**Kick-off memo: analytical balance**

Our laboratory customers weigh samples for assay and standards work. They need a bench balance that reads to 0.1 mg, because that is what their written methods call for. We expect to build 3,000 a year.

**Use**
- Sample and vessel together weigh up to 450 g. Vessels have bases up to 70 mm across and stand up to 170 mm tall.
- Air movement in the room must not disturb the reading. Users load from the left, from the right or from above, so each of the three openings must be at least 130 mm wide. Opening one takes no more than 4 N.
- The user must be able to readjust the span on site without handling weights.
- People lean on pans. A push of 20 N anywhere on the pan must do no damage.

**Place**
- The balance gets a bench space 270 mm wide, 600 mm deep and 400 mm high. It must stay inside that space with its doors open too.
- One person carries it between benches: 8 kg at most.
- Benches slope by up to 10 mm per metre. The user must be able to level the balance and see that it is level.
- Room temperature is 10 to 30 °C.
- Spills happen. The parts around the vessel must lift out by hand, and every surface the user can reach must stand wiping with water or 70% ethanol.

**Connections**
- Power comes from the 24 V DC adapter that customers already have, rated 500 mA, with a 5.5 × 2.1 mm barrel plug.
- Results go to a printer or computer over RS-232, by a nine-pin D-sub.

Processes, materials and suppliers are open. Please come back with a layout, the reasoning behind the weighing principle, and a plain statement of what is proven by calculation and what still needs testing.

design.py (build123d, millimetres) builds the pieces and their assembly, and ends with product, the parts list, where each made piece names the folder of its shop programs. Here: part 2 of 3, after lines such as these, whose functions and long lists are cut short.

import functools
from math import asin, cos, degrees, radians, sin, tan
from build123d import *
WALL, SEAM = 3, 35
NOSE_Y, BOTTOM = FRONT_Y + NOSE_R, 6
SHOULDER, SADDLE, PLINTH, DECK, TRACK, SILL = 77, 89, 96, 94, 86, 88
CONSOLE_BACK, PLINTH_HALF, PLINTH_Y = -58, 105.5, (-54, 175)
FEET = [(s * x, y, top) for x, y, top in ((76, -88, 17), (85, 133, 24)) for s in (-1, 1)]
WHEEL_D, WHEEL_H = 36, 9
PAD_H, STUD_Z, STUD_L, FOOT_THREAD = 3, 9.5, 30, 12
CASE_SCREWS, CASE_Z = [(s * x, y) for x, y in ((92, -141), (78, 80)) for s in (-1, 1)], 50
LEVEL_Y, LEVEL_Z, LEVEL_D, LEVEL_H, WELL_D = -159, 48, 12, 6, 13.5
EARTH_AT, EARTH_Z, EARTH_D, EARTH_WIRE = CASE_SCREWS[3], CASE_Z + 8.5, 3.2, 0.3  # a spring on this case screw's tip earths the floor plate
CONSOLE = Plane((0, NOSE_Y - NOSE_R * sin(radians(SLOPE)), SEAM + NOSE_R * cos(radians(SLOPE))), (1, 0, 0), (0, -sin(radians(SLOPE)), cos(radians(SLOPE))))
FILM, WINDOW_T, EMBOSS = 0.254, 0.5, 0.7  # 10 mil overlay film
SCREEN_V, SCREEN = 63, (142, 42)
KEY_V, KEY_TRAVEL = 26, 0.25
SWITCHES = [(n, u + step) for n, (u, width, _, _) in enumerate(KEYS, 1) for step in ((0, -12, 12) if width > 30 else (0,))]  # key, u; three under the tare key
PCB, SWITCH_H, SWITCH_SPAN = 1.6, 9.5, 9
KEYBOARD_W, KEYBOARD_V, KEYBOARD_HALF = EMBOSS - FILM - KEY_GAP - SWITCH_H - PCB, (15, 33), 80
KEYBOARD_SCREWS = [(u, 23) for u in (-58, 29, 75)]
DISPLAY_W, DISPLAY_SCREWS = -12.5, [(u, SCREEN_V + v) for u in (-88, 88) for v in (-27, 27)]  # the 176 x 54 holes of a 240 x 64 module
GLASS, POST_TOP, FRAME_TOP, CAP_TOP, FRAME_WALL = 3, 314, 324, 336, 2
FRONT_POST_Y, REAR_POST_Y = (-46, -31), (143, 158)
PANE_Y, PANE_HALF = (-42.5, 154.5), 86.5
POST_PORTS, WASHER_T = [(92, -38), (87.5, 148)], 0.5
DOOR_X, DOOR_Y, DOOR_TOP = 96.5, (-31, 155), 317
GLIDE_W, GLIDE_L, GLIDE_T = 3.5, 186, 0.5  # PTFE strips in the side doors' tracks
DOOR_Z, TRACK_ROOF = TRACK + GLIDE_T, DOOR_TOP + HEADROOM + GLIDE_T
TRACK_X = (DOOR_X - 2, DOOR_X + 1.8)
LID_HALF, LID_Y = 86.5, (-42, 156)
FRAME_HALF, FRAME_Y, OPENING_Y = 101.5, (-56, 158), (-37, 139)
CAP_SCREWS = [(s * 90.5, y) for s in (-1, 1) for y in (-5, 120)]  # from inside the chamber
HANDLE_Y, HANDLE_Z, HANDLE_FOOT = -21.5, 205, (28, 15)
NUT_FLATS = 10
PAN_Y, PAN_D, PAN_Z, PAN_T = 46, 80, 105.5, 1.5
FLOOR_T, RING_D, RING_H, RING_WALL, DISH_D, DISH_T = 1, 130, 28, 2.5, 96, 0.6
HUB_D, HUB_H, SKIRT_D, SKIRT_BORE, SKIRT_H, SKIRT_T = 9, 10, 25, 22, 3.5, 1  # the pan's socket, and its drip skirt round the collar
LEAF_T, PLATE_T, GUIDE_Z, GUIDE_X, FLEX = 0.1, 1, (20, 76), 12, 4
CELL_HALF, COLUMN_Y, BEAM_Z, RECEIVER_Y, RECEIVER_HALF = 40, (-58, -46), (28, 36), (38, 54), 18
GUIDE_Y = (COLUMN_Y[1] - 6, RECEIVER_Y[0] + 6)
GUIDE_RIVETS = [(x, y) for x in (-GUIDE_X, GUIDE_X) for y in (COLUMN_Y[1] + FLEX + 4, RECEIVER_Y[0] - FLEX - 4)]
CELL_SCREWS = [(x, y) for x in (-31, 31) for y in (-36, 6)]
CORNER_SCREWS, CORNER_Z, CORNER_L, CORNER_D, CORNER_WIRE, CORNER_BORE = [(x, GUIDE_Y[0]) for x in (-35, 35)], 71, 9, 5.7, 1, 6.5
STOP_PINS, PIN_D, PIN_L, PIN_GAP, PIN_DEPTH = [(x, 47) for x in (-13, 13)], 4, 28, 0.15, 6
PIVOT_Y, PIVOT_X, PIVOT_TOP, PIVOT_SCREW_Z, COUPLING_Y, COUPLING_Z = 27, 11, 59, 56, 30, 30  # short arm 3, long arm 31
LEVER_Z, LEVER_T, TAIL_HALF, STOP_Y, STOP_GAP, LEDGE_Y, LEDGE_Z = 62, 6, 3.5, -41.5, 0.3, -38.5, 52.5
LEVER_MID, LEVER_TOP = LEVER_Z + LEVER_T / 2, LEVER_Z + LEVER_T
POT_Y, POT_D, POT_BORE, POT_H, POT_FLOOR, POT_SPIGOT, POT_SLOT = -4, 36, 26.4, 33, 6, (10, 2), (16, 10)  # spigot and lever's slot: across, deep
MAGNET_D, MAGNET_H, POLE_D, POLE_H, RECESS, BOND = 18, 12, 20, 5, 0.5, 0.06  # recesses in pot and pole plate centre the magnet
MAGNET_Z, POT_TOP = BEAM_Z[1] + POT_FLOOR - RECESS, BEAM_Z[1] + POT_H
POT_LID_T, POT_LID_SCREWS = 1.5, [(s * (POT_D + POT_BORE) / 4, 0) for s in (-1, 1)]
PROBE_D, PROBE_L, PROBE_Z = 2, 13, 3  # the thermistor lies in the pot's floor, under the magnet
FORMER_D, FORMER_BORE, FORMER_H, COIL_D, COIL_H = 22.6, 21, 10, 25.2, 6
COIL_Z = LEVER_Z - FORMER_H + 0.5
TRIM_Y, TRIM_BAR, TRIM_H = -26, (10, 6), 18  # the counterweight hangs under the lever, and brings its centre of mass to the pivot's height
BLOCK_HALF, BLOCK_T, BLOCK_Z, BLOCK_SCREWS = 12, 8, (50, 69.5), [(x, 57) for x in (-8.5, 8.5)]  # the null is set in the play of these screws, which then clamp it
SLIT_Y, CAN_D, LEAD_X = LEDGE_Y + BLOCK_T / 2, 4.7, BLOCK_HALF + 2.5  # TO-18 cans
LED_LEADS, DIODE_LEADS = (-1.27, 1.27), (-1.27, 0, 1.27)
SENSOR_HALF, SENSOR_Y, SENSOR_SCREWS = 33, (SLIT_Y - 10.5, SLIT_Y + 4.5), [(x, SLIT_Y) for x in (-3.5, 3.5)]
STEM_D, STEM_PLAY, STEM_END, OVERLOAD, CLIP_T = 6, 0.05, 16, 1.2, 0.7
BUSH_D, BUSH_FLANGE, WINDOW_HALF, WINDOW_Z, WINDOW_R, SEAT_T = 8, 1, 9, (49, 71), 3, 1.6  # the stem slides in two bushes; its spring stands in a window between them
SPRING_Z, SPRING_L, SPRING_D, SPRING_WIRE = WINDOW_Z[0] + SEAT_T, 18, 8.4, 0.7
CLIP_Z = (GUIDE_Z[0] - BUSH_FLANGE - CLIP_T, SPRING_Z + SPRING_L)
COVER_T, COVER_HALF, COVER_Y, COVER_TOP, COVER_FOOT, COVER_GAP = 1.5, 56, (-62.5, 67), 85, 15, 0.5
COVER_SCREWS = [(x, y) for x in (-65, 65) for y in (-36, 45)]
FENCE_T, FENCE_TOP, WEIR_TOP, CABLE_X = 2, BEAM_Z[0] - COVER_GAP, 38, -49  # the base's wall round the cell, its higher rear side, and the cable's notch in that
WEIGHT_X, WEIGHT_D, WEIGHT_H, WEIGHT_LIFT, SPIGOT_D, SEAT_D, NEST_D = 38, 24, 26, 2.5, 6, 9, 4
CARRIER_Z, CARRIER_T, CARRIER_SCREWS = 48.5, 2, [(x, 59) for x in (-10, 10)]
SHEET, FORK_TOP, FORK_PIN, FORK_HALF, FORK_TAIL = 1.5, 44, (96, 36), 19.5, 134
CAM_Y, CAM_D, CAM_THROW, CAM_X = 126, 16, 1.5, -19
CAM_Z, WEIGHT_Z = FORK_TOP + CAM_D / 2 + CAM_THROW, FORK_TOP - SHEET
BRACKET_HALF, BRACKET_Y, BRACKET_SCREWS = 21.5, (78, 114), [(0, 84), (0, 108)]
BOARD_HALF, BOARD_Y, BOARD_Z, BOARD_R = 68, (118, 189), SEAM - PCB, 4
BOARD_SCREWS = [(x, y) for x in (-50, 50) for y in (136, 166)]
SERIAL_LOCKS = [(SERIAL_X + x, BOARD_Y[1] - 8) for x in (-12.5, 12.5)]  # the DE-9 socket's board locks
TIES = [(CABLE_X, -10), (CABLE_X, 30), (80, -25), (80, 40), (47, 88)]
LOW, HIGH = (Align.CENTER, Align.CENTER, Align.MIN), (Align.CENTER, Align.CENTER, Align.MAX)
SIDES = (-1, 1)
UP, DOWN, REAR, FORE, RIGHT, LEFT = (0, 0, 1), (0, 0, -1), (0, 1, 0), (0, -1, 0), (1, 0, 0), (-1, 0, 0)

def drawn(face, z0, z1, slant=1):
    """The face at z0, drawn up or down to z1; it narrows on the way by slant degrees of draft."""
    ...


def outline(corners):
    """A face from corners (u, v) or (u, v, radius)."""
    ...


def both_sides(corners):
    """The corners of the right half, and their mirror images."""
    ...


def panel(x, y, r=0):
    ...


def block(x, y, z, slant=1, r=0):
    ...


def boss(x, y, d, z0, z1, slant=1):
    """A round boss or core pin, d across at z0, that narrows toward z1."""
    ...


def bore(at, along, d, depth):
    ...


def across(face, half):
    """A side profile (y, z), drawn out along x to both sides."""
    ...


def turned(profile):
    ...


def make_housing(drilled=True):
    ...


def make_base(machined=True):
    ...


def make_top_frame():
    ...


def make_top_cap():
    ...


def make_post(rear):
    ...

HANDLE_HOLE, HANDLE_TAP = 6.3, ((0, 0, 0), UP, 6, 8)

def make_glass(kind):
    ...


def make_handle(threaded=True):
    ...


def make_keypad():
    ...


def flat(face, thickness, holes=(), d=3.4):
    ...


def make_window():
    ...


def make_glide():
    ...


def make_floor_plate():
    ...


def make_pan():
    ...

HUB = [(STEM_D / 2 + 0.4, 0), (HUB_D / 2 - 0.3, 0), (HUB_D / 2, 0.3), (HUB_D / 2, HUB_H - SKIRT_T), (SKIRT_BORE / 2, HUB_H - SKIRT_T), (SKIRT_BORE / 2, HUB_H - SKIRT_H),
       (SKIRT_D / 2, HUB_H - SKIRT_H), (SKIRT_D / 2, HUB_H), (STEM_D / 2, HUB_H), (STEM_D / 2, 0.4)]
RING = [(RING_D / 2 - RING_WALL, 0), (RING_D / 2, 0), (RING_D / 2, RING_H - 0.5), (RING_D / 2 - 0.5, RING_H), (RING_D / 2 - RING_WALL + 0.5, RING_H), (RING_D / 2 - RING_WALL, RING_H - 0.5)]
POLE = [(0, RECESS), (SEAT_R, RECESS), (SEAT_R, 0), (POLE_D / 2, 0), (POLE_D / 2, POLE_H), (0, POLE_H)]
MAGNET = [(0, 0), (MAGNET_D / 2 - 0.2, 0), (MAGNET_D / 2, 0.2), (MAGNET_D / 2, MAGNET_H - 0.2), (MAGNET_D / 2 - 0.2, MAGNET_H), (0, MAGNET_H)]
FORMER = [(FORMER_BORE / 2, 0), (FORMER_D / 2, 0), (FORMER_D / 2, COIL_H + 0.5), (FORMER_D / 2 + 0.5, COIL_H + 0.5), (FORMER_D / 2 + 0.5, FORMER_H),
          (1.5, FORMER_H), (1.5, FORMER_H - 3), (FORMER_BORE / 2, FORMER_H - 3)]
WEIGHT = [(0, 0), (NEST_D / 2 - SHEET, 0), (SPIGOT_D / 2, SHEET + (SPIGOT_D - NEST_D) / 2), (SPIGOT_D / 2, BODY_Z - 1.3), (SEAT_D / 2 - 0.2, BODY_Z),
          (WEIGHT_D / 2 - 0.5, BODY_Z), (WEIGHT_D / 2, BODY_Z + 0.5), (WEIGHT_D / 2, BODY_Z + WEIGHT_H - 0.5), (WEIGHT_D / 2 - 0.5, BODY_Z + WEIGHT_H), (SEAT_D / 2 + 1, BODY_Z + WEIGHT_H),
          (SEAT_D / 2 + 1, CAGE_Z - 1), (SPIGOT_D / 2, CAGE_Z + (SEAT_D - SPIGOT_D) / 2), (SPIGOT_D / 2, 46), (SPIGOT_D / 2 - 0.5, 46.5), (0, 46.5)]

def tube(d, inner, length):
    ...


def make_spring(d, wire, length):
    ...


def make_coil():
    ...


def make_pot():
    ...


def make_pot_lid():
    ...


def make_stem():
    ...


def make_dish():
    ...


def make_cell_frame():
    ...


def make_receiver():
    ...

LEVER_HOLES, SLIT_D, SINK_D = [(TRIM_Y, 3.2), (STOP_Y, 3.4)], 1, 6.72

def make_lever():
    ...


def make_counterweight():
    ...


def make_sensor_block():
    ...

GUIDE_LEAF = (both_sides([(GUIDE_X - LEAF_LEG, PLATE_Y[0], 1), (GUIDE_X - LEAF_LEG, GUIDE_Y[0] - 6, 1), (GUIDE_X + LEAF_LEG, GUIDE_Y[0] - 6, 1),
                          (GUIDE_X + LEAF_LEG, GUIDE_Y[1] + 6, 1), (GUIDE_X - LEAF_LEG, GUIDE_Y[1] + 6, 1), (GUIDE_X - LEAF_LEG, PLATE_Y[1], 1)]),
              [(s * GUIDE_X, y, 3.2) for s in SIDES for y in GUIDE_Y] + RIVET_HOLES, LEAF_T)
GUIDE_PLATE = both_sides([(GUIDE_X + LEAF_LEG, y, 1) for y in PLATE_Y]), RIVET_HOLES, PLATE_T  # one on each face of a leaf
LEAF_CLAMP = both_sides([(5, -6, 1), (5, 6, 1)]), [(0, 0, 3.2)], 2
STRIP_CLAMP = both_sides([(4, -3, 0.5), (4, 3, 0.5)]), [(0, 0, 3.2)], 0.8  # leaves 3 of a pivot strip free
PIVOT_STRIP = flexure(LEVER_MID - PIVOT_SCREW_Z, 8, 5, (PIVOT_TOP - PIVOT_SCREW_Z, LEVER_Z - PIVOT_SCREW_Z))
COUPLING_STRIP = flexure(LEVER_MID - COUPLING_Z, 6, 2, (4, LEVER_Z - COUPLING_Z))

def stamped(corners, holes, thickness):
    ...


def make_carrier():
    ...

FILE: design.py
def folded(points, t, length):
    """Sheet of thickness t bent at an inner radius of t: its middle line (x, z), drawn out along y over length."""
    with BuildPart() as sheet:
        with BuildSketch(Plane.XZ.offset(-length[0])):
            with BuildLine():
                FilletPolyline(*points, radius=1.5 * t)
            trace(line_width=t)
        extrude(amount=length[1] - length[0], dir=REAR)
    return sheet.part


FORK = both_sides([(WEIGHT_X - 6, 69, 5), (WEIGHT_X - 6, PAN_Y - 7, 3), (WEIGHT_X + 6, PAN_Y - 7, 3), (WEIGHT_X + 6, 79, 6), (15, 87, 1), (15, FORK_TAIL, 3)])
FORK_EAR, EAR_R = ((FORK_PIN[0] - 7, FORK_PIN[0] + 7), FORK_PIN[1] - 4), 4  # its span in y and its lower edge, which swings above the bracket's bends
NESTS = [(s * WEIGHT_X, PAN_Y) for s in SIDES]


def make_fork():
    x, z = FORK_HALF - SHEET / 2, FORK_TOP - SHEET / 2
    with BuildPart() as fork:
        add(flat(outline(FORK), SHEET, NESTS, NEST_D).moved(Location((0, 0, FORK_TOP - SHEET))))
        add(folded([(-x, FORK_EAR[1]), (-x, z), (x, z), (x, FORK_EAR[1])], SHEET, FORK_EAR[0]))
        fillet(fork.edges().filter_by(Axis.X).group_by(Axis.Z)[0], EAR_R)
        add(bore((-25, *FORK_PIN), RIGHT, 4.1, 50), mode=Mode.SUBTRACT)
    return fork.part


BRACKET_TOP = FORK_TOP - 3
MOTOR_ARM = [(FORK_PIN[0] + 6, BRACKET_TOP), (BRACKET_Y[1], BRACKET_TOP), (CAM_Y + 9, CAM_Z - 6, 3), (CAM_Y + 9, CAM_Z + 7, 3), (BRACKET_Y[1], CAM_Z + 7, 3)]
BRACKET_SLOPE = [(BRACKET_Y[0], BRACKET_TOP - 2), (FORK_PIN[0] - 6, BRACKET_TOP), (BRACKET_Y[0], BRACKET_TOP)]  # cut away under the lowered fork
MOTOR_SCREWS = [CAM_Y - 4.5, CAM_Y + 4.5]


def make_bracket():
    x, z = BRACKET_HALF - SHEET / 2, BEAM_Z[0] + SHEET / 2
    with BuildPart() as bracket:
        add(folded([(-x, BRACKET_TOP), (-x, z), (x, z), (x, BRACKET_TOP)], SHEET, BRACKET_Y))
        add(across(outline(MOTOR_ARM), SHEET / 2).moved(Location((-x, 0, 0))))
        add(across(outline(BRACKET_SLOPE), BRACKET_HALF), mode=Mode.SUBTRACT)
        add([bore((-25, *FORK_PIN), RIGHT, 4, 50), bore((-25, CAM_Y, CAM_Z), RIGHT, 4.2, 10), *[bore((-25, y, CAM_Z), RIGHT, 1.8, 10) for y in MOTOR_SCREWS]], mode=Mode.SUBTRACT)
        add([boss(x, y, 3.4, 0, SEAM, 0) for x, y in BRACKET_SCREWS], mode=Mode.SUBTRACT)
    return bracket.part


COVER_FLAPS, FLAP_HALF, RELIEF = (FENCE_TOP + COVER_GAP, WEIR_TOP + COVER_GAP), COVER_HALF - COVER_T - COVER_GAP, 2.5 * COVER_T  # lower edges and width of the end flaps; corner relief
FORK_NOTCHES, NOTCH_TOP = [(s * (WEIGHT_X - 9), s * (WEIGHT_X + 7.5)) for s in SIDES], FORK_TOP + 1.5
COVER_HOLES = [(-WEIGHT_X, SEAT_D), (0, 10), (WEIGHT_X, SEAT_D)]  # the outer two cage the parked weights


def make_cover():
    t, (y0, y1), top = COVER_T, COVER_Y, (COVER_TOP - RELIEF, COVER_TOP)
    x, foot, z0, z1 = COVER_HALF - t / 2, COVER_HALF + COVER_FOOT, BEAM_Z[0] + t / 2, COVER_TOP - t / 2
    with BuildPart() as cover:
        add(folded(both_sides([(foot, z0), (x, z0), (x, z1)]), t, COVER_Y))
        add([block((-foot, foot), (y - RELIEF, y + RELIEF), top, 0) for y in COVER_Y], mode=Mode.SUBTRACT)
        ends = folded([(y0 + t / 2, COVER_FLAPS[0]), (y0 + t / 2, z1), (y1 - t / 2, z1), (y1 - t / 2, COVER_FLAPS[1])], t, (-FLAP_HALF, FLAP_HALF))
        add(ends.rotate(Axis.Z, 90))
        add([block((s * (COVER_HALF - RELIEF), s * foot), (y - RELIEF, y + RELIEF), top, 0) for s in SIDES for y in COVER_Y], mode=Mode.SUBTRACT)
        add([block(span, (y1 - t, y1), (WEIR_TOP, NOTCH_TOP), 0) for span in FORK_NOTCHES], mode=Mode.SUBTRACT)
        add([boss(x, y, 3.4, 0, SEAM, 0) for x, y in COVER_SCREWS], mode=Mode.SUBTRACT)
        add([boss(x, PAN_Y, d, COVER_TOP - t, COVER_TOP, 0) for x, d in COVER_HOLES], mode=Mode.SUBTRACT)
    return cover.part


def d_shaft(d, flat_at, z0, z1):
    return boss(0, 0, d, z0, z1, 0) - block((-d, d), (flat_at, d), (z0, z1), 0)


def make_cam():
    with BuildPart() as cam:
        add([boss(0, 0, 7, 3, 1, 0), boss(0, -CAM_THROW, CAM_D, 3, 8.5, 0.5)])
        add(boss(0, -CAM_THROW, CAM_D + 3, 3, 2, 0))  # this flange runs beside the fork's tail, which keeps the cam on its shaft
        add(boss(0, -CAM_THROW, CAM_D - 3.6, 8.5, 4, 1) - boss(0, 0, 6.6, 4, 8.5, 1), mode=Mode.SUBTRACT)
        add(d_shaft(3.1, 1.05, 0, 7.5), mode=Mode.SUBTRACT)  # slides onto the gearmotor's 3 mm D shaft, as far as its tip
    return cam.part


def make_foot_bolt():
    with BuildPart() as bolt:  # ISO 4017 M6 x 30
        with BuildSketch():
            RegularPolygon(5, 6, major_radius=False)
        extrude(amount=4)
        Cylinder(3, STUD_L, align=HIGH)
    return bolt.part


BOLT_IN_WHEEL = Location((0, 0, STUD_Z - PAD_H), (180, 0, 0))


def make_foot_wheel():
    with BuildPart() as wheel:
        add(boss(0, 0, WHEEL_D, WHEEL_H, 0, 1))
        with PolarLocations(WHEEL_D / 2 + 0.4, 24, 7.5):
            Cone(1.6, 1.4, WHEEL_H, align=LOW, mode=Mode.SUBTRACT)
        add(boss(0, 0, WHEEL_D - 7.5, WHEEL_H, 2.5, 1) - boss(0, 0, 16, 2.5, WHEEL_H, 1), mode=Mode.SUBTRACT)
        add(make_foot_bolt().moved(BOLT_IN_WHEEL), mode=Mode.SUBTRACT)
    return wheel.part


def make_main_board():
    return flat(panel((-BOARD_HALF, BOARD_HALF), BOARD_Y, BOARD_R), PCB, BOARD_SCREWS + SERIAL_LOCKS, 3.2)


def make_sensor_board():
    with BuildPart() as board:
        add(flat(panel((-SENSOR_HALF, SENSOR_HALF), SENSOR_Y, 1), PCB, SENSOR_SCREWS, 3.2))
        add([boss(x, SLIT_Y + y, 0.65, 0, PCB, 0) for x, leads in ((LEAD_X, LED_LEADS), (-LEAD_X, DIODE_LEADS)) for y in leads], mode=Mode.SUBTRACT)
    return board.part


def make_key_board():
    return flat(panel((-KEYBOARD_HALF, KEYBOARD_HALF), KEYBOARD_V, 2), PCB, KEYBOARD_SCREWS, 3.2)


# Bought parts
def make_screw(d, length, head_d, head_h, key, domed=False):
    with BuildPart() as screw:
        Cylinder(head_d / 2, head_h, align=LOW)
        fillet(screw.edges().sort_by(Axis.Z)[-1], 0.75 * head_h if domed else 0.1 * d)
        Cylinder(d / 2, length, align=HIGH)
        chamfer(screw.edges().sort_by(Axis.Z)[0], 0.12 * d)
        with BuildSketch(Plane.XY.offset(head_h)):
            RegularPolygon(key / 2, 6, major_radius=False)
        extrude(amount=-0.55 * head_h, mode=Mode.SUBTRACT)
    return screw.part


def make_sunk_screw():
    with BuildPart() as screw:  # ISO 10642 M3 x 8
        add(turned([(0, -8), (1.2, -8), (1.5, -7.7), (1.5, 1.5 - SINK_D / 2), (SINK_D / 2, 0), (0, 0)]))
        with BuildSketch():
            RegularPolygon(1, 6, major_radius=False)
        extrude(amount=-1.3, mode=Mode.SUBTRACT)
    return screw.part


def make_tapping_screw(length):
    return turned([(0, -length), (0.3, -length), (1.45, 2.3 - length), (1.45, 0), (2.75, 0), (2.75, 2.4, 1.4), (0, 2.4)])


def make_bush():
    return turned([(STEM_D / 2, -3), (BUSH_D / 2 - 0.2, -3), (BUSH_D / 2, -2.4), (BUSH_D / 2, 0), (6, 0), (6, BUSH_FLANGE), (STEM_D / 2, BUSH_FLANGE, 0.5)])


def make_rivet(grip):
    with BuildPart() as rivet:
        with BuildSketch(Plane.XZ):
            with BuildLine():
                Polyline((1.75, 0), (1, 0), (1, -grip), (1.75, -grip))
                TangentArc((0, -grip - 1.2), (1.75, -grip), tangent=(1, 0))
                Line((0, -grip - 1.2), (0, 1.2))
                TangentArc((0, 1.2), (1.75, 0), tangent=(1, 0))
            make_face()
        revolve(axis=Axis.Z)
    return rivet.part


def make_cap_nut():
    with BuildPart() as nut:  # DIN 1587 M6
        with BuildSketch():
            RegularPolygon(NUT_FLATS / 2, 6, major_radius=False)
        extrude(amount=5)
        add(turned([(0, 5), (4.75, 5), (4.75, 12, 4.6), (0, 12)]))
        Cylinder(3, 8, align=LOW, mode=Mode.SUBTRACT)
    return nut.part


def make_e_clip():
    with BuildPart() as clip:  # DIN 6799 4
        add(tube(9, 4, CLIP_T))
        add(drawn(outline([(-1.6, 0), (1.6, 0), (1.7, 1.2), (3, 5), (-3, 5), (-1.7, 1.2)]), 0, 1, 0), mode=Mode.SUBTRACT)
    return clip.part


def make_level():
    return turned([(0, 0), (LEVEL_D / 2, 0), (LEVEL_D / 2, LEVEL_H, 0.6), (3.2, LEVEL_H), (3, LEVEL_H - 0.3), (2.8, LEVEL_H), (0, LEVEL_H)])


DISPLAY_PLUG = (47, -22, -PCB - 6)


def make_display():
    with BuildPart() as display:
        add(flat(panel((-90, 90), (-32.5, 32.5)), PCB, [(u, v - SCREEN_V) for u, v in DISPLAY_SCREWS], 3.2).moved(Location((0, 0, -PCB))))
        Box(160, 52, 9, align=LOW)
        with Locations(DISPLAY_PLUG):  # JST PH 8 socket
            Box(18, 4.5, 6, align=LOW)
    return display.part


def make_switch_body():
    with BuildPart() as body:
        Box(6, 6, 3.1, align=LOW)
        with Locations((0, 0, 3.1)):
            Box(5.7, 5.7, 0.4, align=LOW)  # steel cover
        with Locations((0, 0, 3.5)):
            with GridLocations(4.56, 4.56, 2, 2):
                Cylinder(0.42, 0.2, align=LOW)
            Cylinder(1.85, 2.6, mode=Mode.SUBTRACT)
        for y in (-2.25, 2.25):  # gull-wing terminals
            with BuildSketch(Plane.XZ.offset(y)):
                add(outline([(2.7, 1), (2.7, 1.3), (3.7, 1.3), (3.7, 0.3), (SWITCH_SPAN / 2, 0.3), (SWITCH_SPAN / 2, 0), (3.4, 0), (3.4, 1)]))
                mirror(about=Plane.YZ)
            extrude(amount=0.35, both=True)
    return body.part


def make_switch_button():
    return turned([(0, 2.7), (1.75, 2.7), (1.75, SWITCH_H - 0.15), (1.6, SWITCH_H), (0, SWITCH_H)])


def make_can(leads):
    """The null sensor's emitter or photodiode in its TO-18 can. It looks along -x from its flange; its leads are bent down to the board."""
    reach, drop = LEAD_X - BLOCK_HALF, LEVER_MID - BLOCK_Z[0] + PCB + 1
    with BuildPart() as can:
        add([bore((0, 0, 0), LEFT, CAN_D, 5.5), bore((0, 0, 0), RIGHT, 5.4, 0.3)])
        for y in leads:
            with BuildLine():
                FilletPolyline((0, y, 0), (reach, y, 0), (reach, y, -drop), radius=1)
            with BuildSketch(Plane((0, y, 0), z_dir=RIGHT)):
                Circle(0.24)
            sweep()
    return can.part


def make_motor():
    with BuildPart() as motor:  # N20 gearmotor
        add([block((-6, 6), (-5, 5), z, 0) for z in ((-1.5, 0), (-9, -8))])  # gearbox plates
        add([boss(4.9, -3.9, 2, -0.5, -8.5, 0), boss(-4.9, 3.9, 2, -0.5, -8.5, 0), boss(-1.8, -1.8, 5.8, -8.2, -5, 0), boss(0, 0, 4, 0, 0.8, 0)])
        add([boss(0, 0, 3.06, 2, -2, 0), *[boss(y - CAM_Y, 0, 1.6, 2, -2, 0) for y in MOTOR_SCREWS]], mode=Mode.SUBTRACT)
        with BuildSketch(Plane.XY.offset(-9)):
            Circle(6)
            Rectangle(13, 10, mode=Mode.INTERSECT)
        extrude(amount=-15)
        add(boss(0, 0, 5, -24, -25, 0))
        with Locations((-4, 0, -24), (4, 0, -24)):
            Box(0.4, 1.8, 3, align=HIGH)  # terminals
    return motor.part


def make_motor_shaft():
    with BuildPart() as shaft:
        add([boss(0, 0, 3, -4.5, 1, 0), d_shaft(3, 1, 1, 10)])
        with BuildSketch(Plane.XY.offset(-4.5)):
            Circle(3.3)
            with PolarLocations(3.5, 22):
                Rectangle(0.9, 0.5)  # the last gear
        extrude(amount=2.8)
    return shaft.part


def make_tie_mount():
    with BuildPart() as mount:
        Box(12.5, 12.5, 1, align=LOW)
        Box(6, 6, 4, align=LOW)
        with Locations((0, 0, 1)):
            Box(6, 3.2, 1.8, align=LOW, mode=Mode.SUBTRACT)
    return mount.part


def facing(at, way):
    return Plane(at, z_dir=way).location


if __name__ == "__main__":
    m3x8, m3x12, m4x12 = make_screw(3, 8, 5.7, 1.65, 2, True), make_screw(3, 12, 5.7, 1.65, 2, True), make_screw(4, 12, 7, 4, 3)
    m2x6, m3x6, m3x25 = make_screw(2, 6, 3.8, 2, 1.5), make_screw(3, 6, 5.7, 1.65, 2, True), make_screw(3, 25, 5.7, 1.65, 2, True)
    front_post, rear_post, pane, side_door = make_post(False), make_post(True), make_glass("pane"), make_glass("side")
    handle, stud, nut, tapping = make_handle(), boss(0, 0, 6, 0, -16, 0), make_cap_nut(), make_tapping_screw(8)
    wheel, bolt, pad = make_foot_wheel(), make_foot_bolt(), turned([(0, 0), (6, 0), (5, -PAD_H), (0, -PAD_H)])
    leaf, plate, clamp, rivet, pivot = stamped(*GUIDE_LEAF), stamped(*GUIDE_PLATE), stamped(*LEAF_CLAMP), make_rivet(2 * PLATE_T + LEAF_T), stamped(*PIVOT_STRIP)
    weight, insert, mount = turned(WEIGHT), turned([(2, -6), (2.5, -6), (2.5, 0), (2, 0)]), make_tie_mount()
    washer, corner_spring, strip_clamp = tube(7, 3.2, WASHER_T), make_spring(CORNER_D, CORNER_WIRE, CORNER_L), stamped(*STRIP_CLAMP)
    bush, stop_pin, glide, long_tapping = make_bush(), tube(PIN_D, 0, PIN_L), make_glide(), make_tapping_screw(16)
    switch, button, clip, m16x3 = make_switch_body(), make_switch_button(), make_e_clip(), make_screw(1.6, 3, 3, 1.6, 1.5)
    console, flip = CONSOLE.location, Pos(0, 0, POST_TOP) * Rot(0, 180, 0)
    grips = [Pos(-DOOR_X - GLASS / 2, HANDLE_Y, HANDLE_Z) * Rot(0, -90, 0), Pos(DOOR_X + GLASS / 2, HANDLE_Y, HANDLE_Z) * Rot(0, 90, 0), Pos(0, HANDLE_Y, FRAME_TOP + GLASS)]
    leaf_z = (GUIDE_Z[0] - LEAF_T, GUIDE_Z[1])
    clamps = [facing((s * GUIDE_X, y, z), way) for y in GUIDE_Y for z, way in ((leaf_z[0], DOWN), (leaf_z[1] + LEAF_T, UP)) for s in SIDES]
    pivots = [Plane((s * PIVOT_X, PIVOT_Y + LEAF_T, z), RIGHT, REAR).location for z in (PIVOT_SCREW_Z, LEVER_MID) for s in SIDES]
    couplings = [Plane((0, COUPLING_Y, COUPLING_Z), RIGHT, FORE).location, Plane((0, COUPLING_Y + LEAF_T, LEVER_MID), RIGHT, REAR).location]
    post_ends = [facing((s * x, y, z), way) for z, way in ((DECK - WALL, DOWN), (POST_TOP + FRAME_WALL, UP)) for x, y in POST_PORTS for s in SIDES]
    motor = Plane((-BRACKET_HALF, CAM_Y, CAM_Z), REAR, RIGHT).location
    keys = [console * Pos(u, KEY_V, KEYBOARD_W + PCB) for _, u in SWITCHES]
    sensor_z, floor, probe = BLOCK_Z[0] - PCB, DECK + FLOOR_T, (-POT_D / 2, POT_Y, BEAM_Z[1] + PROBE_Z)
    assembly = Compound(children=[
        Location() * make_base(),  # Base-1
        Location() * make_housing(),  # Housing-1
        *[Pos(x, y, PAD_H) * wheel for x, y, _ in FEET],  # Foot wheel
        *[Pos(x, y, PAD_H) * BOLT_IN_WHEEL * bolt for x, y, _ in FEET],  # Foot bolt
        *[Pos(x, y, PAD_H) * pad for x, y, _ in FEET],  # Foot pad
        *[facing((x, y, CASE_Z), DOWN) * insert for x, y in CASE_SCREWS],  # Insert
        *[facing((x, y, CASE_Z - 3.5), DOWN) * m4x12 for x, y in CASE_SCREWS],  # Case screw
        Pos(0, LEVEL_Y, LEVEL_Z) * make_level(),  # Level-1
        console * Pos(0, 0, -FILM) * make_keypad(),  # Keypad-1
        console * Pos(0, 0, -FILM - WINDOW_T) * make_window(),  # Window-1
        console * Pos(0, SCREEN_V, DISPLAY_W) * make_display(),  # Display-1
        console * Pos(0, 0, KEYBOARD_W) * make_key_board(),  # Key board-1
        *[place * switch for place in keys],  # Key switch
        *[place * button for place in keys],  # Key button
        *[console * facing((u, v, KEYBOARD_W), DOWN) * tapping for u, v in KEYBOARD_SCREWS],  # Console screw
        *[console * facing((u, v, DISPLAY_W - PCB), DOWN) * tapping for u, v in DISPLAY_SCREWS],  # Console screw
        *[place * front_post for place in (flip, Pos(0, 0, DECK))],  # Front post
        *[place * rear_post for place in (flip, Pos(0, 0, DECK))],  # Rear post
        *[place * washer for place in post_ends],  # Post washer
        *[place * Pos(0, 0, WASHER_T) * m3x12 for place in post_ends],  # Post screw
        *[Plane.XZ.location * Pos(-PANE_HALF, DECK, -y - GLASS / 2) * pane for y in PANE_Y],  # Pane
        *[Plane.YZ.location * Pos(DOOR_Y[0], DOOR_Z, s * DOOR_X - GLASS / 2) * side_door for s in SIDES],  # Side door
        *[Pos(s * sum(TRACK_X) / 2, y, z) * glide for y, z in ((PLINTH_Y[1] - 3, TRACK), (FRAME_Y[1] - 1, TRACK_ROOF - GLIDE_T)) for s in SIDES],  # Door glide
        Pos(-LID_HALF, LID_Y[0], FRAME_TOP) * make_glass("top"),  # Top door-1
        Location() * make_top_frame(),  # Top frame-1
        Location() * make_top_cap(),  # Top cap-1
        *[facing((x, y, POST_TOP), DOWN) * long_tapping for x, y in CAP_SCREWS],  # Top screw
        *[place * handle for place in grips],  # Handle
        *[place * Pos(0, 0, 6.5) * stud for place in grips],  # Handle stud
        *[place * Pos(0, 0, -GLASS) * Rot(180, 0, 0) * nut for place in grips],  # Cap nut
        Pos(0, 0, DECK) * make_floor_plate(),  # Floor plate-1
        Pos(*EARTH_AT, EARTH_Z) * make_spring(EARTH_D, EARTH_WIRE, DECK - EARTH_Z),  # Earth spring-1
        Pos(0, PAN_Y, floor) * make_dish(),  # Spill dish-1
        Pos(0, PAN_Y, floor) * turned(RING),  # Draft ring-1
        Pos(0, PAN_Y, PAN_Z) * make_pan(),  # Pan-1
        Pos(0, PAN_Y, PAN_Z - HUB_H) * turned(HUB),  # Pan hub-1
        Pos(0, PAN_Y, 0) * make_stem(),  # Pan stem-1
        Pos(0, PAN_Y, SPRING_Z) * make_spring(SPRING_D, SPRING_WIRE, SPRING_L),  # Overload spring-1
        Pos(0, PAN_Y, WINDOW_Z[0]) * tube(12, 6.4, SEAT_T),  # Seat washer-1
        *[facing((0, PAN_Y, z), way) * bush for z, way in zip(GUIDE_Z, (DOWN, UP))],  # Stem bush
        *[Pos(0, PAN_Y, z) * Rot(0, 0, 180) * clip for z in CLIP_Z],  # Stem clip
        Location() * make_cell_frame(),  # Cell frame-1
        *[Pos(x, y, CORNER_Z) * corner_spring for x, y in CORNER_SCREWS],  # Corner spring
        *[Pos(x, y, CORNER_Z + CORNER_L) * m3x25 for x, y in CORNER_SCREWS],  # Corner screw
        *[facing((x, PIVOT_Y - 12, z), REAR) * stop_pin for x, z in STOP_PINS],  # Stop pin
        Location() * make_receiver(),  # Receiver-1
        Location() * make_lever(),  # Lever-1
        *[Pos(0, 0, z) * leaf for z in leaf_z],  # Guide leaf
        *[Pos(0, 0, z + side) * plate for z in leaf_z for side in (-PLATE_T, LEAF_T)],  # Guide plate
        *[Pos(x, y, z + LEAF_T + PLATE_T) * rivet for z in leaf_z for x, y in GUIDE_RIVETS],  # Guide rivet
        *[place * clamp for place in clamps],  # Leaf clamp
        *[place * Pos(0, 0, 2) * m3x8 for place in clamps],  # Guide screw
        *[Plane.XZ.location * Pos(s * PIVOT_X, PIVOT_SCREW_Z, -PIVOT_Y - LEAF_T) * pivot for s in SIDES],  # Pivot strip
        Plane.XZ.location * Pos(0, COUPLING_Z, -COUPLING_Y - LEAF_T) * stamped(*COUPLING_STRIP),  # Coupling strip-1
        *[place * strip_clamp for place in pivots + couplings],  # Strip clamp
        *[place * Pos(0, 0, STRIP_CLAMP[2]) * m3x8 for place in pivots],  # Pivot screw
        *[place * Pos(0, 0, STRIP_CLAMP[2]) * m3x8 for place in couplings],  # Coupling screw
        Pos(0, STOP_Y, LEVER_TOP + STOP_GAP) * m3x12,  # Stop screw-1
        Pos(0, POT_Y, BEAM_Z[1]) * make_pot(),  # Magnet pot-1
        Pos(0, POT_Y, MAGNET_Z) * turned(MAGNET),  # Magnet-1
        Pos(0, POT_Y, MAGNET_Z + MAGNET_H - RECESS) * turned(POLE),  # Pole plate-1
        facing(probe, RIGHT) * tube(PROBE_D, 0, PROBE_L),  # Thermistor-1
        Pos(0, POT_Y, POT_TOP) * make_pot_lid(),  # Pot lid-1
        *[Pos(x, POT_Y + y, POT_TOP + POT_LID_T) * m2x6 for x, y in POT_LID_SCREWS],  # Lid screw
        facing((0, POT_Y, BEAM_Z[0]), DOWN) * m4x12,  # Pot screw-1

        Pos(0, POT_Y, LEVER_Z - FORMER_H) * turned(FORMER),  # Coil former-1
        Pos(0, POT_Y, COIL_Z) * make_coil(),  # Coil-1
        Pos(0, POT_Y, LEVER_TOP) * make_sunk_screw(),  # Coil screw-1
        Pos(0, TRIM_Y, LEVER_Z - TRIM_H) * make_counterweight(),  # Counterweight-1
        Pos(0, TRIM_Y, LEVER_TOP) * m3x12,  # Counterweight screw-1
        *[facing((x, y, BEAM_Z[0] - 3.5), DOWN) * m4x12 for x, y in CELL_SCREWS],  # Cell screw
        Plane.XZ.offset(-LEDGE_Y - BLOCK_T).location * make_sensor_block(),  # Sensor block-1
        *[facing((x, COLUMN_Y[0], z), FORE) * m3x25 for x, z in BLOCK_SCREWS],  # Block screw
        Pos(0, 0, sensor_z) * make_sensor_board(),  # Sensor board-1
        *[facing((x, y, sensor_z), DOWN) * m3x6 for x, y in SENSOR_SCREWS],  # Sensor screw
        Pos(BLOCK_HALF, SLIT_Y, LEVER_MID) * make_can(LED_LEADS),  # Infrared LED-1
        Pos(-BLOCK_HALF, SLIT_Y, LEVER_MID) * Rot(0, 0, 180) * make_can(DIODE_LEADS),
        Pos(0, 0, CARRIER_Z) * make_carrier(),  # Weight carrier-1
        *[Pos(x, y, CARRIER_Z + CARRIER_T) * m3x8 for x, y in CARRIER_SCREWS],  # Carrier screw
        *[Pos(x, y, WEIGHT_Z) * weight for x, y in NESTS],  # Calibration weight
        Location() * make_fork(),  # Lifting fork-1
        Location() * make_bracket(),  # Motor bracket-1
        facing((-22.5, *FORK_PIN), RIGHT) * tube(4, 0, 45),  # Fork pin-1
        motor * make_motor(),  # Gearmotor-1
        motor * make_motor_shaft(),  # Motor shaft-1
        motor * Pos(0, 0, CAM_X + BRACKET_HALF) * make_cam(),  # Cam-1
        *[facing((SHEET - BRACKET_HALF, y, CAM_Z), RIGHT) * m16x3 for y in MOTOR_SCREWS],  # Motor screw
        *[Pos(x, y, BEAM_Z[0] + SHEET) * m3x8 for x, y in BRACKET_SCREWS],  # Bracket screw
        Location() * make_cover(),  # Cell cover-1
        *[Pos(x, y, BEAM_Z[0] + COVER_T) * m3x8 for x, y in COVER_SCREWS],  # Cover screw
        Pos(0, 0, BOARD_Z) * make_main_board(),  # Main board-1
        *[Pos(x, y, SEAM) * m3x8 for x, y in BOARD_SCREWS],  # Board screw
        *[Pos(x, y, BOTTOM + WALL) * mount for x, y in TIES],  # Tie mount
    ])

    def made(name, material, finish, **more):
        return {name: {"folder": name.lower().replace(" ", "_"), "material": material, "finish": finish, **more}}

    def copies(name, *numbers):
        return [f"{name}-{n}" for n in (numbers if len(numbers) > 1 else range(1, numbers[0] + 1))]

    def put(names, way=UP, travel=120):
        return {"put": [names] if isinstance(names, str) else names, "from": list(way), "travel": travel}

    def group(name, first, *steps):
        return {"group": name, "steps": [{"put": first if isinstance(first, list) else [first]}, *steps]}

    def joint(name, kind, at, axis, span, on="frame", **more):
        return {"name": name, "type": kind, "on": on, "moves": name, "at": list(at), "axis": list(axis), **({"range": span} if span else {}), **more}

    def thread(d, pitch, start, end, male=False):
        return {"male": male, "d": d, "pitch": pitch, "from": list(start), "to": list(end)}

    def wires(first, second, nets, size, amps):
        colours = "red black white yellow green blue orange violet".split()
        return [[net, f"{first}.{n}", f"{second}.{n}", f"{size} {colours[n - 1]}", amps] for n, net in enumerate(nets.split(), 1)]

    def tie(n, bundle):
        return {"tie": f"Tie mount-{n}", "at": [*TIES[n - 1], BOTTOM + WALL + 4 + bundle / 2], "along": list(REAR)}

    def act(name, move, end, grip, at, by, curve):
        return {"act": name, "joint": move, "from": 0, "to": end, "grip": grip, "at": list(at), "hold": "Housing-1", "by": by, "curve": curve, "source": "worked"}

    white, steel, alloy, bronze = "#eeeeec plastic", "stainless steel 304", "aluminium 6061-T6", "phosphor bronze"
    button_screw = lambda length: {"bought": f"ISO7380 M3x{length}", "finish": "stainless steel"}
    cap_screw = {"bought": "ISO4762 M4x12", "finish": "stainless steel"}
    gearmotor, tact = "micro metal gear motor N20, 6 V, 15 rpm", "tactile switch 6 x 6 x 9.5, surface mount, 1.6 N"
    doors, outward, inward = ("left door", "right door", "top door"), tuple(CONSOLE.z_dir), tuple(-CONSOLE.z_dir)
    glasses = ("Side door-1", "Side door-2", "Top door-1")
    side_travel, top_travel = REAR_POST_Y[0] - NUT_FLATS / 2 - HANDLE_Y, OPENING_Y[1] - HANDLE_FOOT[1] / 2 - HANDLE_Y
    tilt = degrees(STOP_GAP / (PIVOT_Y - STOP_Y + 3))
    sag = tilt * (COUPLING_Y - PIVOT_Y) / (COUPLING_Y - COLUMN_Y[1] - FLEX / 2)
    fork_swing = degrees(asin(2 * CAM_THROW / (CAM_Y - FORK_PIN[0])))
    hinge_z = (PIVOT_TOP + LEVER_Z) / 2

    product = {
        "name": "Analytical balance 510 g x 0.1 mg",
        "yearly": 3000,
        "pieces": {
            **made("Base", "aluminium A380", "#eeeeec paint"), **made("Housing", "ABS", white), **made("Foot wheel", "PA6", "black plastic"),
            **made("Keypad", "PET", "black plastic"), **made("Window", "PET", "clear"), **made("Door glide", "PTFE slideway liner", "white plastic"),
            **made("Front post", "aluminium 6063-T6", "#eeeeec paint"), **made("Rear post", "aluminium 6063-T6", "#eeeeec paint"),
            **made("Pane", "soda-lime glass", "clear"), **made("Side door", "soda-lime glass", "clear"), **made("Top door", "soda-lime glass", "clear"),
            **made("Top frame", "ABS", white), **made("Top cap", "ABS", white), **made("Handle", "ABS", "#1f86d0 plastic", threads=[thread(6, 1, (0, 0, 0), (0, 0, HANDLE_TAP[3]))]),
            **made("Floor plate", steel, "stainless steel"), **made("Spill dish", steel, "stainless steel"), **made("Draft ring", alloy, "aluminium"),
            **made("Pan", steel, "stainless steel"), **made("Pan hub", steel, "stainless steel"), **made("Pan stem", "stainless steel 303", "stainless steel"),
            **made("Overload spring", steel, "stainless steel"), **made("Corner spring", steel, "stainless steel"), **made("Earth spring", steel, "stainless steel"),
            **made("Cell frame", alloy, "aluminium"), **made("Receiver", alloy, "aluminium"), **made("Lever", alloy, "aluminium"), **made("Sensor block", alloy, "aluminium"),
            **made("Guide leaf", bronze, "bronze", flexible=True), **made("Pivot strip", "beryllium copper", "bronze", flexible=True), **made("Coupling strip", bronze, "bronze", flexible=True),
            **made("Guide plate", "aluminium 5052-H32", "aluminium"), **made("Leaf clamp", "aluminium 5052-H32", "aluminium"), **made("Strip clamp", steel, "stainless steel"),
            **made("Magnet pot", "free-cutting steel 11SMnPb30", "nickel"), **made("Pole plate", "free-cutting steel 11SMnPb30", "nickel"), **made("Magnet", "magnet SmCo", "steel"),
            **made("Pot lid", "steel DC01", "nickel"), **made("Coil former", alloy, "aluminium"), **made("Coil", "copper winding", "copper"), **made("Counterweight", "brass C360", "brass"),
            **made("Weight carrier", "aluminium 5052-H32", "aluminium"), **made("Calibration weight", "stainless steel 316", "stainless steel"),
            **made("Lifting fork", steel, "stainless steel"), **made("Motor bracket", steel, "stainless steel"), **made("Cam", "acetal (POM)", "white plastic"),
            **made("Cell cover", "aluminium 5052-H32", "aluminium"),
            **made("Main board", "FR4", "green plastic"), **made("Sensor board", "FR4", "green plastic"), **made("Key board", "FR4", "green plastic"),
            **{name: button_screw(8) for name in ("Guide screw", "Pivot screw", "Coupling screw", "Carrier screw", "Bracket screw", "Cover screw", "Board screw")},
            "Post screw": button_screw(12), "Stop screw": button_screw(12), "Sensor screw": button_screw(6), "Corner screw": button_screw(25), "Block screw": button_screw(25),
            "Coil screw": {"bought": "ISO10642 M3x8", "material": "brass", "finish": "brass"}, "Counterweight screw": {"bought": "ISO7380 M3x12", "material": "brass", "finish": "brass"},
            "Lid screw": {"bought": "ISO4762 M2x6", "finish": "stainless steel"}, "Top screw": {"bought": "TAPPING 2.9x16", "finish": "stainless steel"},
            "Stop pin": {"bought": f"ISO2338 {PIN_D}x{PIN_L}", "finish": "stainless steel"}, "Seat washer": {"bought": "ISO7089 M6", "finish": "stainless steel"},
            "Stem bush": {"bought": "flanged composite bush 6 x 8 x 4, flange 12, PTFE-lined, bronze-backed", "material": "PTFE-lined bronze strip", "finish": "bronze", "grams": 1.2},
            "Thermistor": {"bought": "NTC thermistor probe 10 k, 2 x 13, with leads", "material": "glass", "finish": "black plastic", "grams": 0.1},
            "Case screw": cap_screw, "Cell screw": cap_screw, "Pot screw": cap_screw, "Motor screw": {"bought": "ISO4762 M1.6x3"},
            "Post washer": {"bought": "ISO7089 M3", "finish": "stainless steel"}, "Console screw": {"bought": "TAPPING 2.9x8"},
            "Insert": {"bought": "INSERT M4x6"}, "Guide rivet": {"bought": "RIVET 2x2.1", "finish": "aluminium"},
            "Foot bolt": {"bought": "ISO4017 M6x30"}, "Foot pad": {"bought": "FOOT 12x3"}, "Stem clip": {"bought": "DIN6799 4"}, "Fork pin": {"bought": "ISO2338 4x45"},
            "Handle stud": {"bought": "nylon threaded stud M6 x 16", "material": "PA6", "finish": "white plastic", "threads": [thread(6, 1, (0, 0, 0), (0, 0, -16), True)]},
            "Cap nut": {"bought": "nylon cap nut DIN 1587 M6", "material": "PA6", "finish": "white plastic", "threads": [thread(6, 1, (0, 0, 0), (0, 0, 8))]},
            "Tie mount": {"bought": "adhesive cable tie mount 12.5 x 12.5", "material": "PA6", "finish": "white plastic"},
            "Level": {"bought": "circular bubble level 12 x 6", "material": "acrylic", "finish": "#8d9a90 plastic", "grams": 1},
            "Display": {"bought": "backlit graphic LCD module 240 x 64, 180 x 65, serial, 5 V 0.5 W", "material": "glass", "finish": "#9fc4cf plastic", "grams": 150},
            "Key switch": {"bought": tact, "material": "PA6", "finish": "black plastic", "grams": 0.25},
            "Key button": {"bought": tact, "material": "acetal (POM)", "finish": "grey plastic", "grams": 0.088},
            "Infrared LED": {"bought": "infrared LED 880 nm, 10 mA, TO-18 can", "material": "steel", "finish": "nickel", "grams": 0.3},
            "Split photodiode": {"bought": "two-segment photodiode, common cathode, TO-18 can", "material": "steel", "finish": "nickel", "grams": 0.3},
            "Gearmotor": {"bought": gearmotor, "material": "steel", "finish": "zinc steel", "grams": 8.5, "threads": [thread(1.6, 0.35, (y - CAM_Y, 0, 0), (y - CAM_Y, 0, -1.5)) for y in MOTOR_SCREWS]},
            "Motor shaft": {"bought": gearmotor, "material": "steel", "finish": "steel", "grams": 1.5}},
        "bodies": {
            "frame": ["Base-1"],
            **{door: [glass, f"Handle-{n}", f"Handle stud-{n}", f"Cap nut-{n}"] for n, (door, glass) in enumerate(zip(doors, glasses), 1)},
            **{f"foot {n}": [f"Foot wheel-{n}", f"Foot bolt-{n}", f"Foot pad-{n}"] for n in range(1, 5)},
            **{f"button {n}": [f"Key button-{n}"] for n in range(1, len(keys) + 1)},
            "lever": ["Lever-1", "Coil former-1", "Coil-1", "Coil screw-1", "Counterweight-1", "Counterweight screw-1", *copies("Strip clamp", 3, 4, 6), "Pivot screw-3", "Pivot screw-4", "Coupling screw-2"],
            "receiver": ["Receiver-1", *copies("Leaf clamp", 5, 6, 7, 8), *copies("Guide screw", 5, 6, 7, 8), "Coupling strip-1", "Strip clamp-5", "Coupling screw-1",
                         "Weight carrier-1", *copies("Carrier screw", 2), *copies("Stem bush", 2), "Seat washer-1", "Overload spring-1"],
            "stem": ["Pan stem-1", *copies("Stem clip", 2)], "pan": ["Pan-1", "Pan hub-1"], "ring": ["Draft ring-1"],
            "cam": ["Motor shaft-1", "Cam-1"], "fork": ["Lifting fork-1"], "weight 1": ["Calibration weight-1"], "weight 2": ["Calibration weight-2"]},
        "joins": [
            *[[f"Foot wheel-{n}", f"Foot bolt-{n}", "overmould"] for n in range(1, 5)], *[[f"Foot pad-{n}", f"Foot wheel-{n}", "glue"] for n in range(1, 5)],
            *[[name, "Housing-1", "press"] for name in copies("Insert", 4)],  # knurled, and set hot
            *[[name, "Housing-1", "glue"] for name in ("Level-1", "Keypad-1", "Window-1", *copies("Door glide", 2))], *[[name, "Top frame-1", "glue"] for name in copies("Door glide", 3, 4)],
            *[[name, "Key board-1", "solder"] for name in copies("Key switch", len(keys))],
            *[[name, *join] for name in ("Infrared LED-1", "Split photodiode-1") for join in (("Sensor block-1", "glue"), ("Sensor board-1", "solder"))],
            *[[name, "Base-1", "glue"] for name in copies("Tie mount", len(TIES))],
            ["Floor plate-1", "Housing-1", "rests"], ["Spill dish-1", "Floor plate-1", "rests"], ["Pan hub-1", "Pan-1", "weld"],
            ["Magnet-1", "Magnet pot-1", "glue"], ["Pole plate-1", "Magnet-1", "glue"], ["Thermistor-1", "Magnet pot-1", "glue"], ["Coil-1", "Coil former-1", "glue"],
            *[[name, "Receiver-1", "press"] for name in copies("Stem bush", 2)], *[[name, "Cell frame-1", "press"] for name in copies("Stop pin", 2)],
            *[[name, "Pan stem-1", "snap"] for name in copies("Stem clip", 2)], ["Fork pin-1", "Motor bracket-1", "press"],
            *[[name, "Cell frame-1", "glue"] for name in ("Stop screw-1", *copies("Corner screw", 2))]],  # thread locker, once the lever's gap and the corner load are set
        "joints": [
            *[joint(door, "slide", (s * DOOR_X, HANDLE_Y, DOOR_Z), REAR, [0, side_travel]) for door, s in zip(doors, SIDES)],
            joint("top door", "slide", (0, HANDLE_Y, FRAME_TOP), REAR, [0, top_travel]),
            # The feet are levelled under load; the balance is lifted only to take one out
            *[joint(f"foot {n}", "screw", (x, y, top), DOWN, [-360 * (top - PAD_H - WHEEL_H), 360 * (STUD_Z + STUD_L - top + 1)], pitch=1, comes_out=True, lifted=True) for n, (x, y, top) in enumerate(FEET, 1)],
            *[joint(f"button {n}", "slide", tuple(place.position), inward, [0, KEY_TRAVEL]) for n, place in enumerate(keys, 1)],
            joint("lever", "hinge", (0, PIVOT_Y + LEAF_T / 2, hinge_z), RIGHT, [-tilt, tilt], flexes="Pivot strip-1", holds_by="load"),  # on both strips; the coil holds it at null
            joint("receiver", "hinge", (0, COLUMN_Y[1] + FLEX / 2, GUIDE_Z[1]), RIGHT, [-1.1 * sag, 1.1 * sag], flexes="Guide leaf-2"),  # its two guides move it parallel, 0.013 each way
            joint("stem", "slide", (0, PAN_Y, SPRING_Z), DOWN, [0, OVERLOAD], on="receiver"),
            joint("pan", "slide", (0, PAN_Y, PAN_Z), UP, [0, 40], on="stem", loose=True, after={"top door": top_travel}),  # pan and ring leave by any open door
            joint("ring", "slide", (0, PAN_Y, floor), UP, [0, 40], loose=True),
            joint("cam", "hinge", (CAM_X, CAM_Y, CAM_Z), RIGHT, None, holds_by=["Gearmotor-1", "Motor shaft-1"]),
            joint("fork", "hinge", (0, *FORK_PIN), RIGHT, [0, fork_swing]),
            *[joint(f"weight {n}", "slide", (s * WEIGHT_X, PAN_Y, FORK_TOP), DOWN, [0, WEIGHT_LIFT]) for n, s in enumerate(SIDES, 1)]],
        "loops": [{"between": ["receiver", "lever"], "at": [0, COUPLING_Y + LEAF_T / 2, hinge_z], "axis": [1, 0, 0]}],  # no pin: the coupling strip is clamped at both ends and flexes
        "bends": [[name, "Receiver-1"] for name in copies("Guide leaf", 2)],  # flat flexures, clamped to the receiver and not preloaded
        "followers": [{"joint": "fork", "between": ["Lifting fork-1", "Cam-1"], "toward": 1},
                      *[{"joint": f"weight {n}", "between": [f"Calibration weight-{n}", "Lifting fork-1"], "toward": 1} for n in (1, 2)]],
        "springs": [{"copy": "Overload spring-1", "from": ["receiver", [0, PAN_Y, SPRING_Z]], "to": ["stem", [0, PAN_Y, SPRING_Z + SPRING_L]]},
                    {"copy": "Earth spring-1", "from": ["frame", [*EARTH_AT, EARTH_Z]], "to": ["frame", [*EARTH_AT, DECK]]},
                    *[{"copy": f"Corner spring-{n}", "from": ["frame", [x, y, CORNER_Z]], "to": ["frame", [x, y, CORNER_Z + CORNER_L]]} for n, (x, y) in enumerate(CORNER_SCREWS, 1)]],
        "stops": [*[{"joint": doors[n], "at": 0, "between": [glasses[n], f"Front post-{n + 1}"]} for n in (0, 1)],
                  *[{"joint": doors[n], "at": side_travel, "between": [f"Cap nut-{n + 1}", f"Rear post-{n + 1}"]} for n in (0, 1)],
                  {"joint": "top door", "at": 0, "between": ["Top door-1", "Top cap-1"]}, {"joint": "top door", "at": top_travel, "between": ["Handle-3", "Top cap-1"]},
                  {"joint": "lever", "at": tilt, "between": ["Lever-1", "Cell frame-1"]}, {"joint": "lever", "at": -tilt, "between": ["Lever-1", "Stop screw-1"]},
                  {"joint": "stem", "at": 0, "between": ["Stem clip-1", "Stem bush-1"]}, {"joint": "stem", "at": OVERLOAD, "between": ["Pan stem-1", "Base-1"]},
                  *[{"joint": f"weight {n}", "at": WEIGHT_LIFT, "between": [f"Calibration weight-{n}", "Weight carrier-1"]} for n in (1, 2)]],
        "order": [
            {"put": ["Base-1"]},
            *[step for n in range(1, 5) for step in (group(f"foot {n}", f"Foot bolt-{n}", put(f"Foot wheel-{n}", DOWN), put(f"Foot pad-{n}", DOWN)), put(f"@foot {n}", DOWN))],
            put(copies("Tie mount", len(TIES))), put("Main board-1"), put(copies("Board screw", 4)),
            put("Motor bracket-1"), put(copies("Bracket screw", 2)),
            put(["Gearmotor-1", "Motor shaft-1"], LEFT), put(copies("Motor screw", 2), RIGHT, 150), put("Cam-1", RIGHT, 150),
            {"put": ["Lifting fork-1"], "path": [[0, -20, 0], [0, 0, 60]]}, {"put": ["Fork pin-1"], "path": [[46, 0, 0], [0, 0, 60]]},
            group("cell", "Cell frame-1", put(copies("Stop pin", 2), REAR), put(copies("Corner spring", 2)), put(copies("Corner screw", 2)),
                  group("null sensor", "Sensor block-1", put("Infrared LED-1", RIGHT), put("Split photodiode-1", LEFT), put("Sensor board-1", DOWN), put(copies("Sensor screw", 2), DOWN)),
                  {"put": ["@null sensor"], "path": [[0, 10, 0], [0, 0, 60]]}, put(copies("Block screw", 2), FORE),
                  group("magnet", "Magnet pot-1", put("Thermistor-1", LEFT), put("Magnet-1"), put("Pole plate-1")), put("@magnet"), put("Pot screw-1", DOWN),
                  group("lever", "Coil former-1", put("Coil-1", DOWN), put("Lever-1"), put("Coil screw-1"), put("Counterweight-1", DOWN), put("Counterweight screw-1")), put("@lever"),
                  put(copies("Pivot strip", 2), REAR), put(copies("Strip clamp", 4), REAR), put(copies("Pivot screw", 4), REAR), put("Stop screw-1"), put("Pot lid-1"), put(copies("Lid screw", 2)),
                  group("receiver", "Receiver-1", put("Stem bush-1", DOWN), put("Stem bush-2"), put("Seat washer-1", REAR),
                        put("Coupling strip-1", FORE), put("Strip clamp-5", FORE), put("Coupling screw-1", FORE), put("Weight carrier-1"), put(copies("Carrier screw", 2))),
                  put("@receiver", REAR), put("Strip clamp-6"), put("Coupling screw-2", REAR),
                  put("Overload spring-1", REAR), group("stem", "Pan stem-1", put("Stem clip-1", REAR)), put("@stem", DOWN), put("Stem clip-2", REAR),
                  *[step for n, way in ((1, DOWN), (2, UP)) for step in (
                      group(f"guide {n}", f"Guide plate-{2 * n - 1}", put(f"Guide leaf-{n}"), put(f"Guide plate-{2 * n}"), put(copies("Guide rivet", *range(4 * n - 3, 4 * n + 1)))), put(f"@guide {n}", way),
                      *[put(copies(name, 2 * n - 1, 2 * n, 2 * n + 3, 2 * n + 4), way) for name in ("Leaf clamp", "Guide screw")])]),
            put("@cell"), put(copies("Cell screw", 4), DOWN),
            put(copies("Calibration weight", 2)), put("Cell cover-1"), put(copies("Cover screw", 4)),  # with the fork lowered, so that the weights stand on the carrier
            group("housing", "Housing-1", put(copies("Insert", 4), DOWN), put("Level-1"), put(copies("Door glide", 2)), put("Window-1", outward), put("Keypad-1", outward),
                  group("keys", "Key board-1", *[put([f"Key switch-{n}", f"Key button-{n}"], outward) for n in range(1, len(keys) + 1)]), put("@keys", inward), put(copies("Console screw", 3), inward),
                  put("Display-1", inward), put(copies("Console screw", 4, 5, 6, 7), inward),
                  put(copies("Front post", 2) + copies("Rear post", 2)), put(copies("Post washer", 4), DOWN), put(copies("Post screw", 4), DOWN)),
            put("@housing"), put(copies("Case screw", 4), DOWN),
            put("Earth spring-1", UP, 250), put("Floor plate-1", UP, 250), put("Spill dish-1", UP, 250), group("pan", "Pan hub-1", put("Pan-1")), put("@pan", UP, 250), put("Draft ring-1", UP, 250), put(copies("Pane", 2), UP, 250),
            group("top frame", "Top frame-1", put(copies("Door glide", 3, 4), DOWN)), put("@top frame"), *[put(copies(name, 5, 6, 7, 8)) for name in ("Post washer", "Post screw")],
            group("top door", "Top door-1", put("Handle stud-3"), put("Handle-3"), put("Cap nut-3", DOWN)), put("@top door"), put("Top cap-1"), put(copies("Top screw", 4), DOWN, 30),
            put(copies("Side door", 2), REAR, 250),
            *[step for n, out in ((1, LEFT), (2, RIGHT)) for step in (
                put(f"Handle stud-{n}", out), put(f"Handle-{n}", out),  # the nut goes in through the open top door
                {"put": [f"Cap nut-{n}"], "path": [[-40 * out[0], 0, 0], [0, 0, 200]], "aside": {name: [0, top_travel, 0] for name in ("Top door-1", "Handle-3", "Handle stud-3", "Cap nut-3")}})]],
        "show": [{"light": True, "seconds": 0.5}, {"move": {"cam": 180}, "seconds": 1}, {"move": {"cam": 360}, "seconds": 1},
                 {"move": {"left door": side_travel, "right door": side_travel, "top door": top_travel}, "seconds": 1.8},
                 {"move": {"left door": 0, "right door": 0, "top door": 0}, "seconds": 1.7}],
        "carries": [{"on": ["Pan-1"], "newtons": 5}],
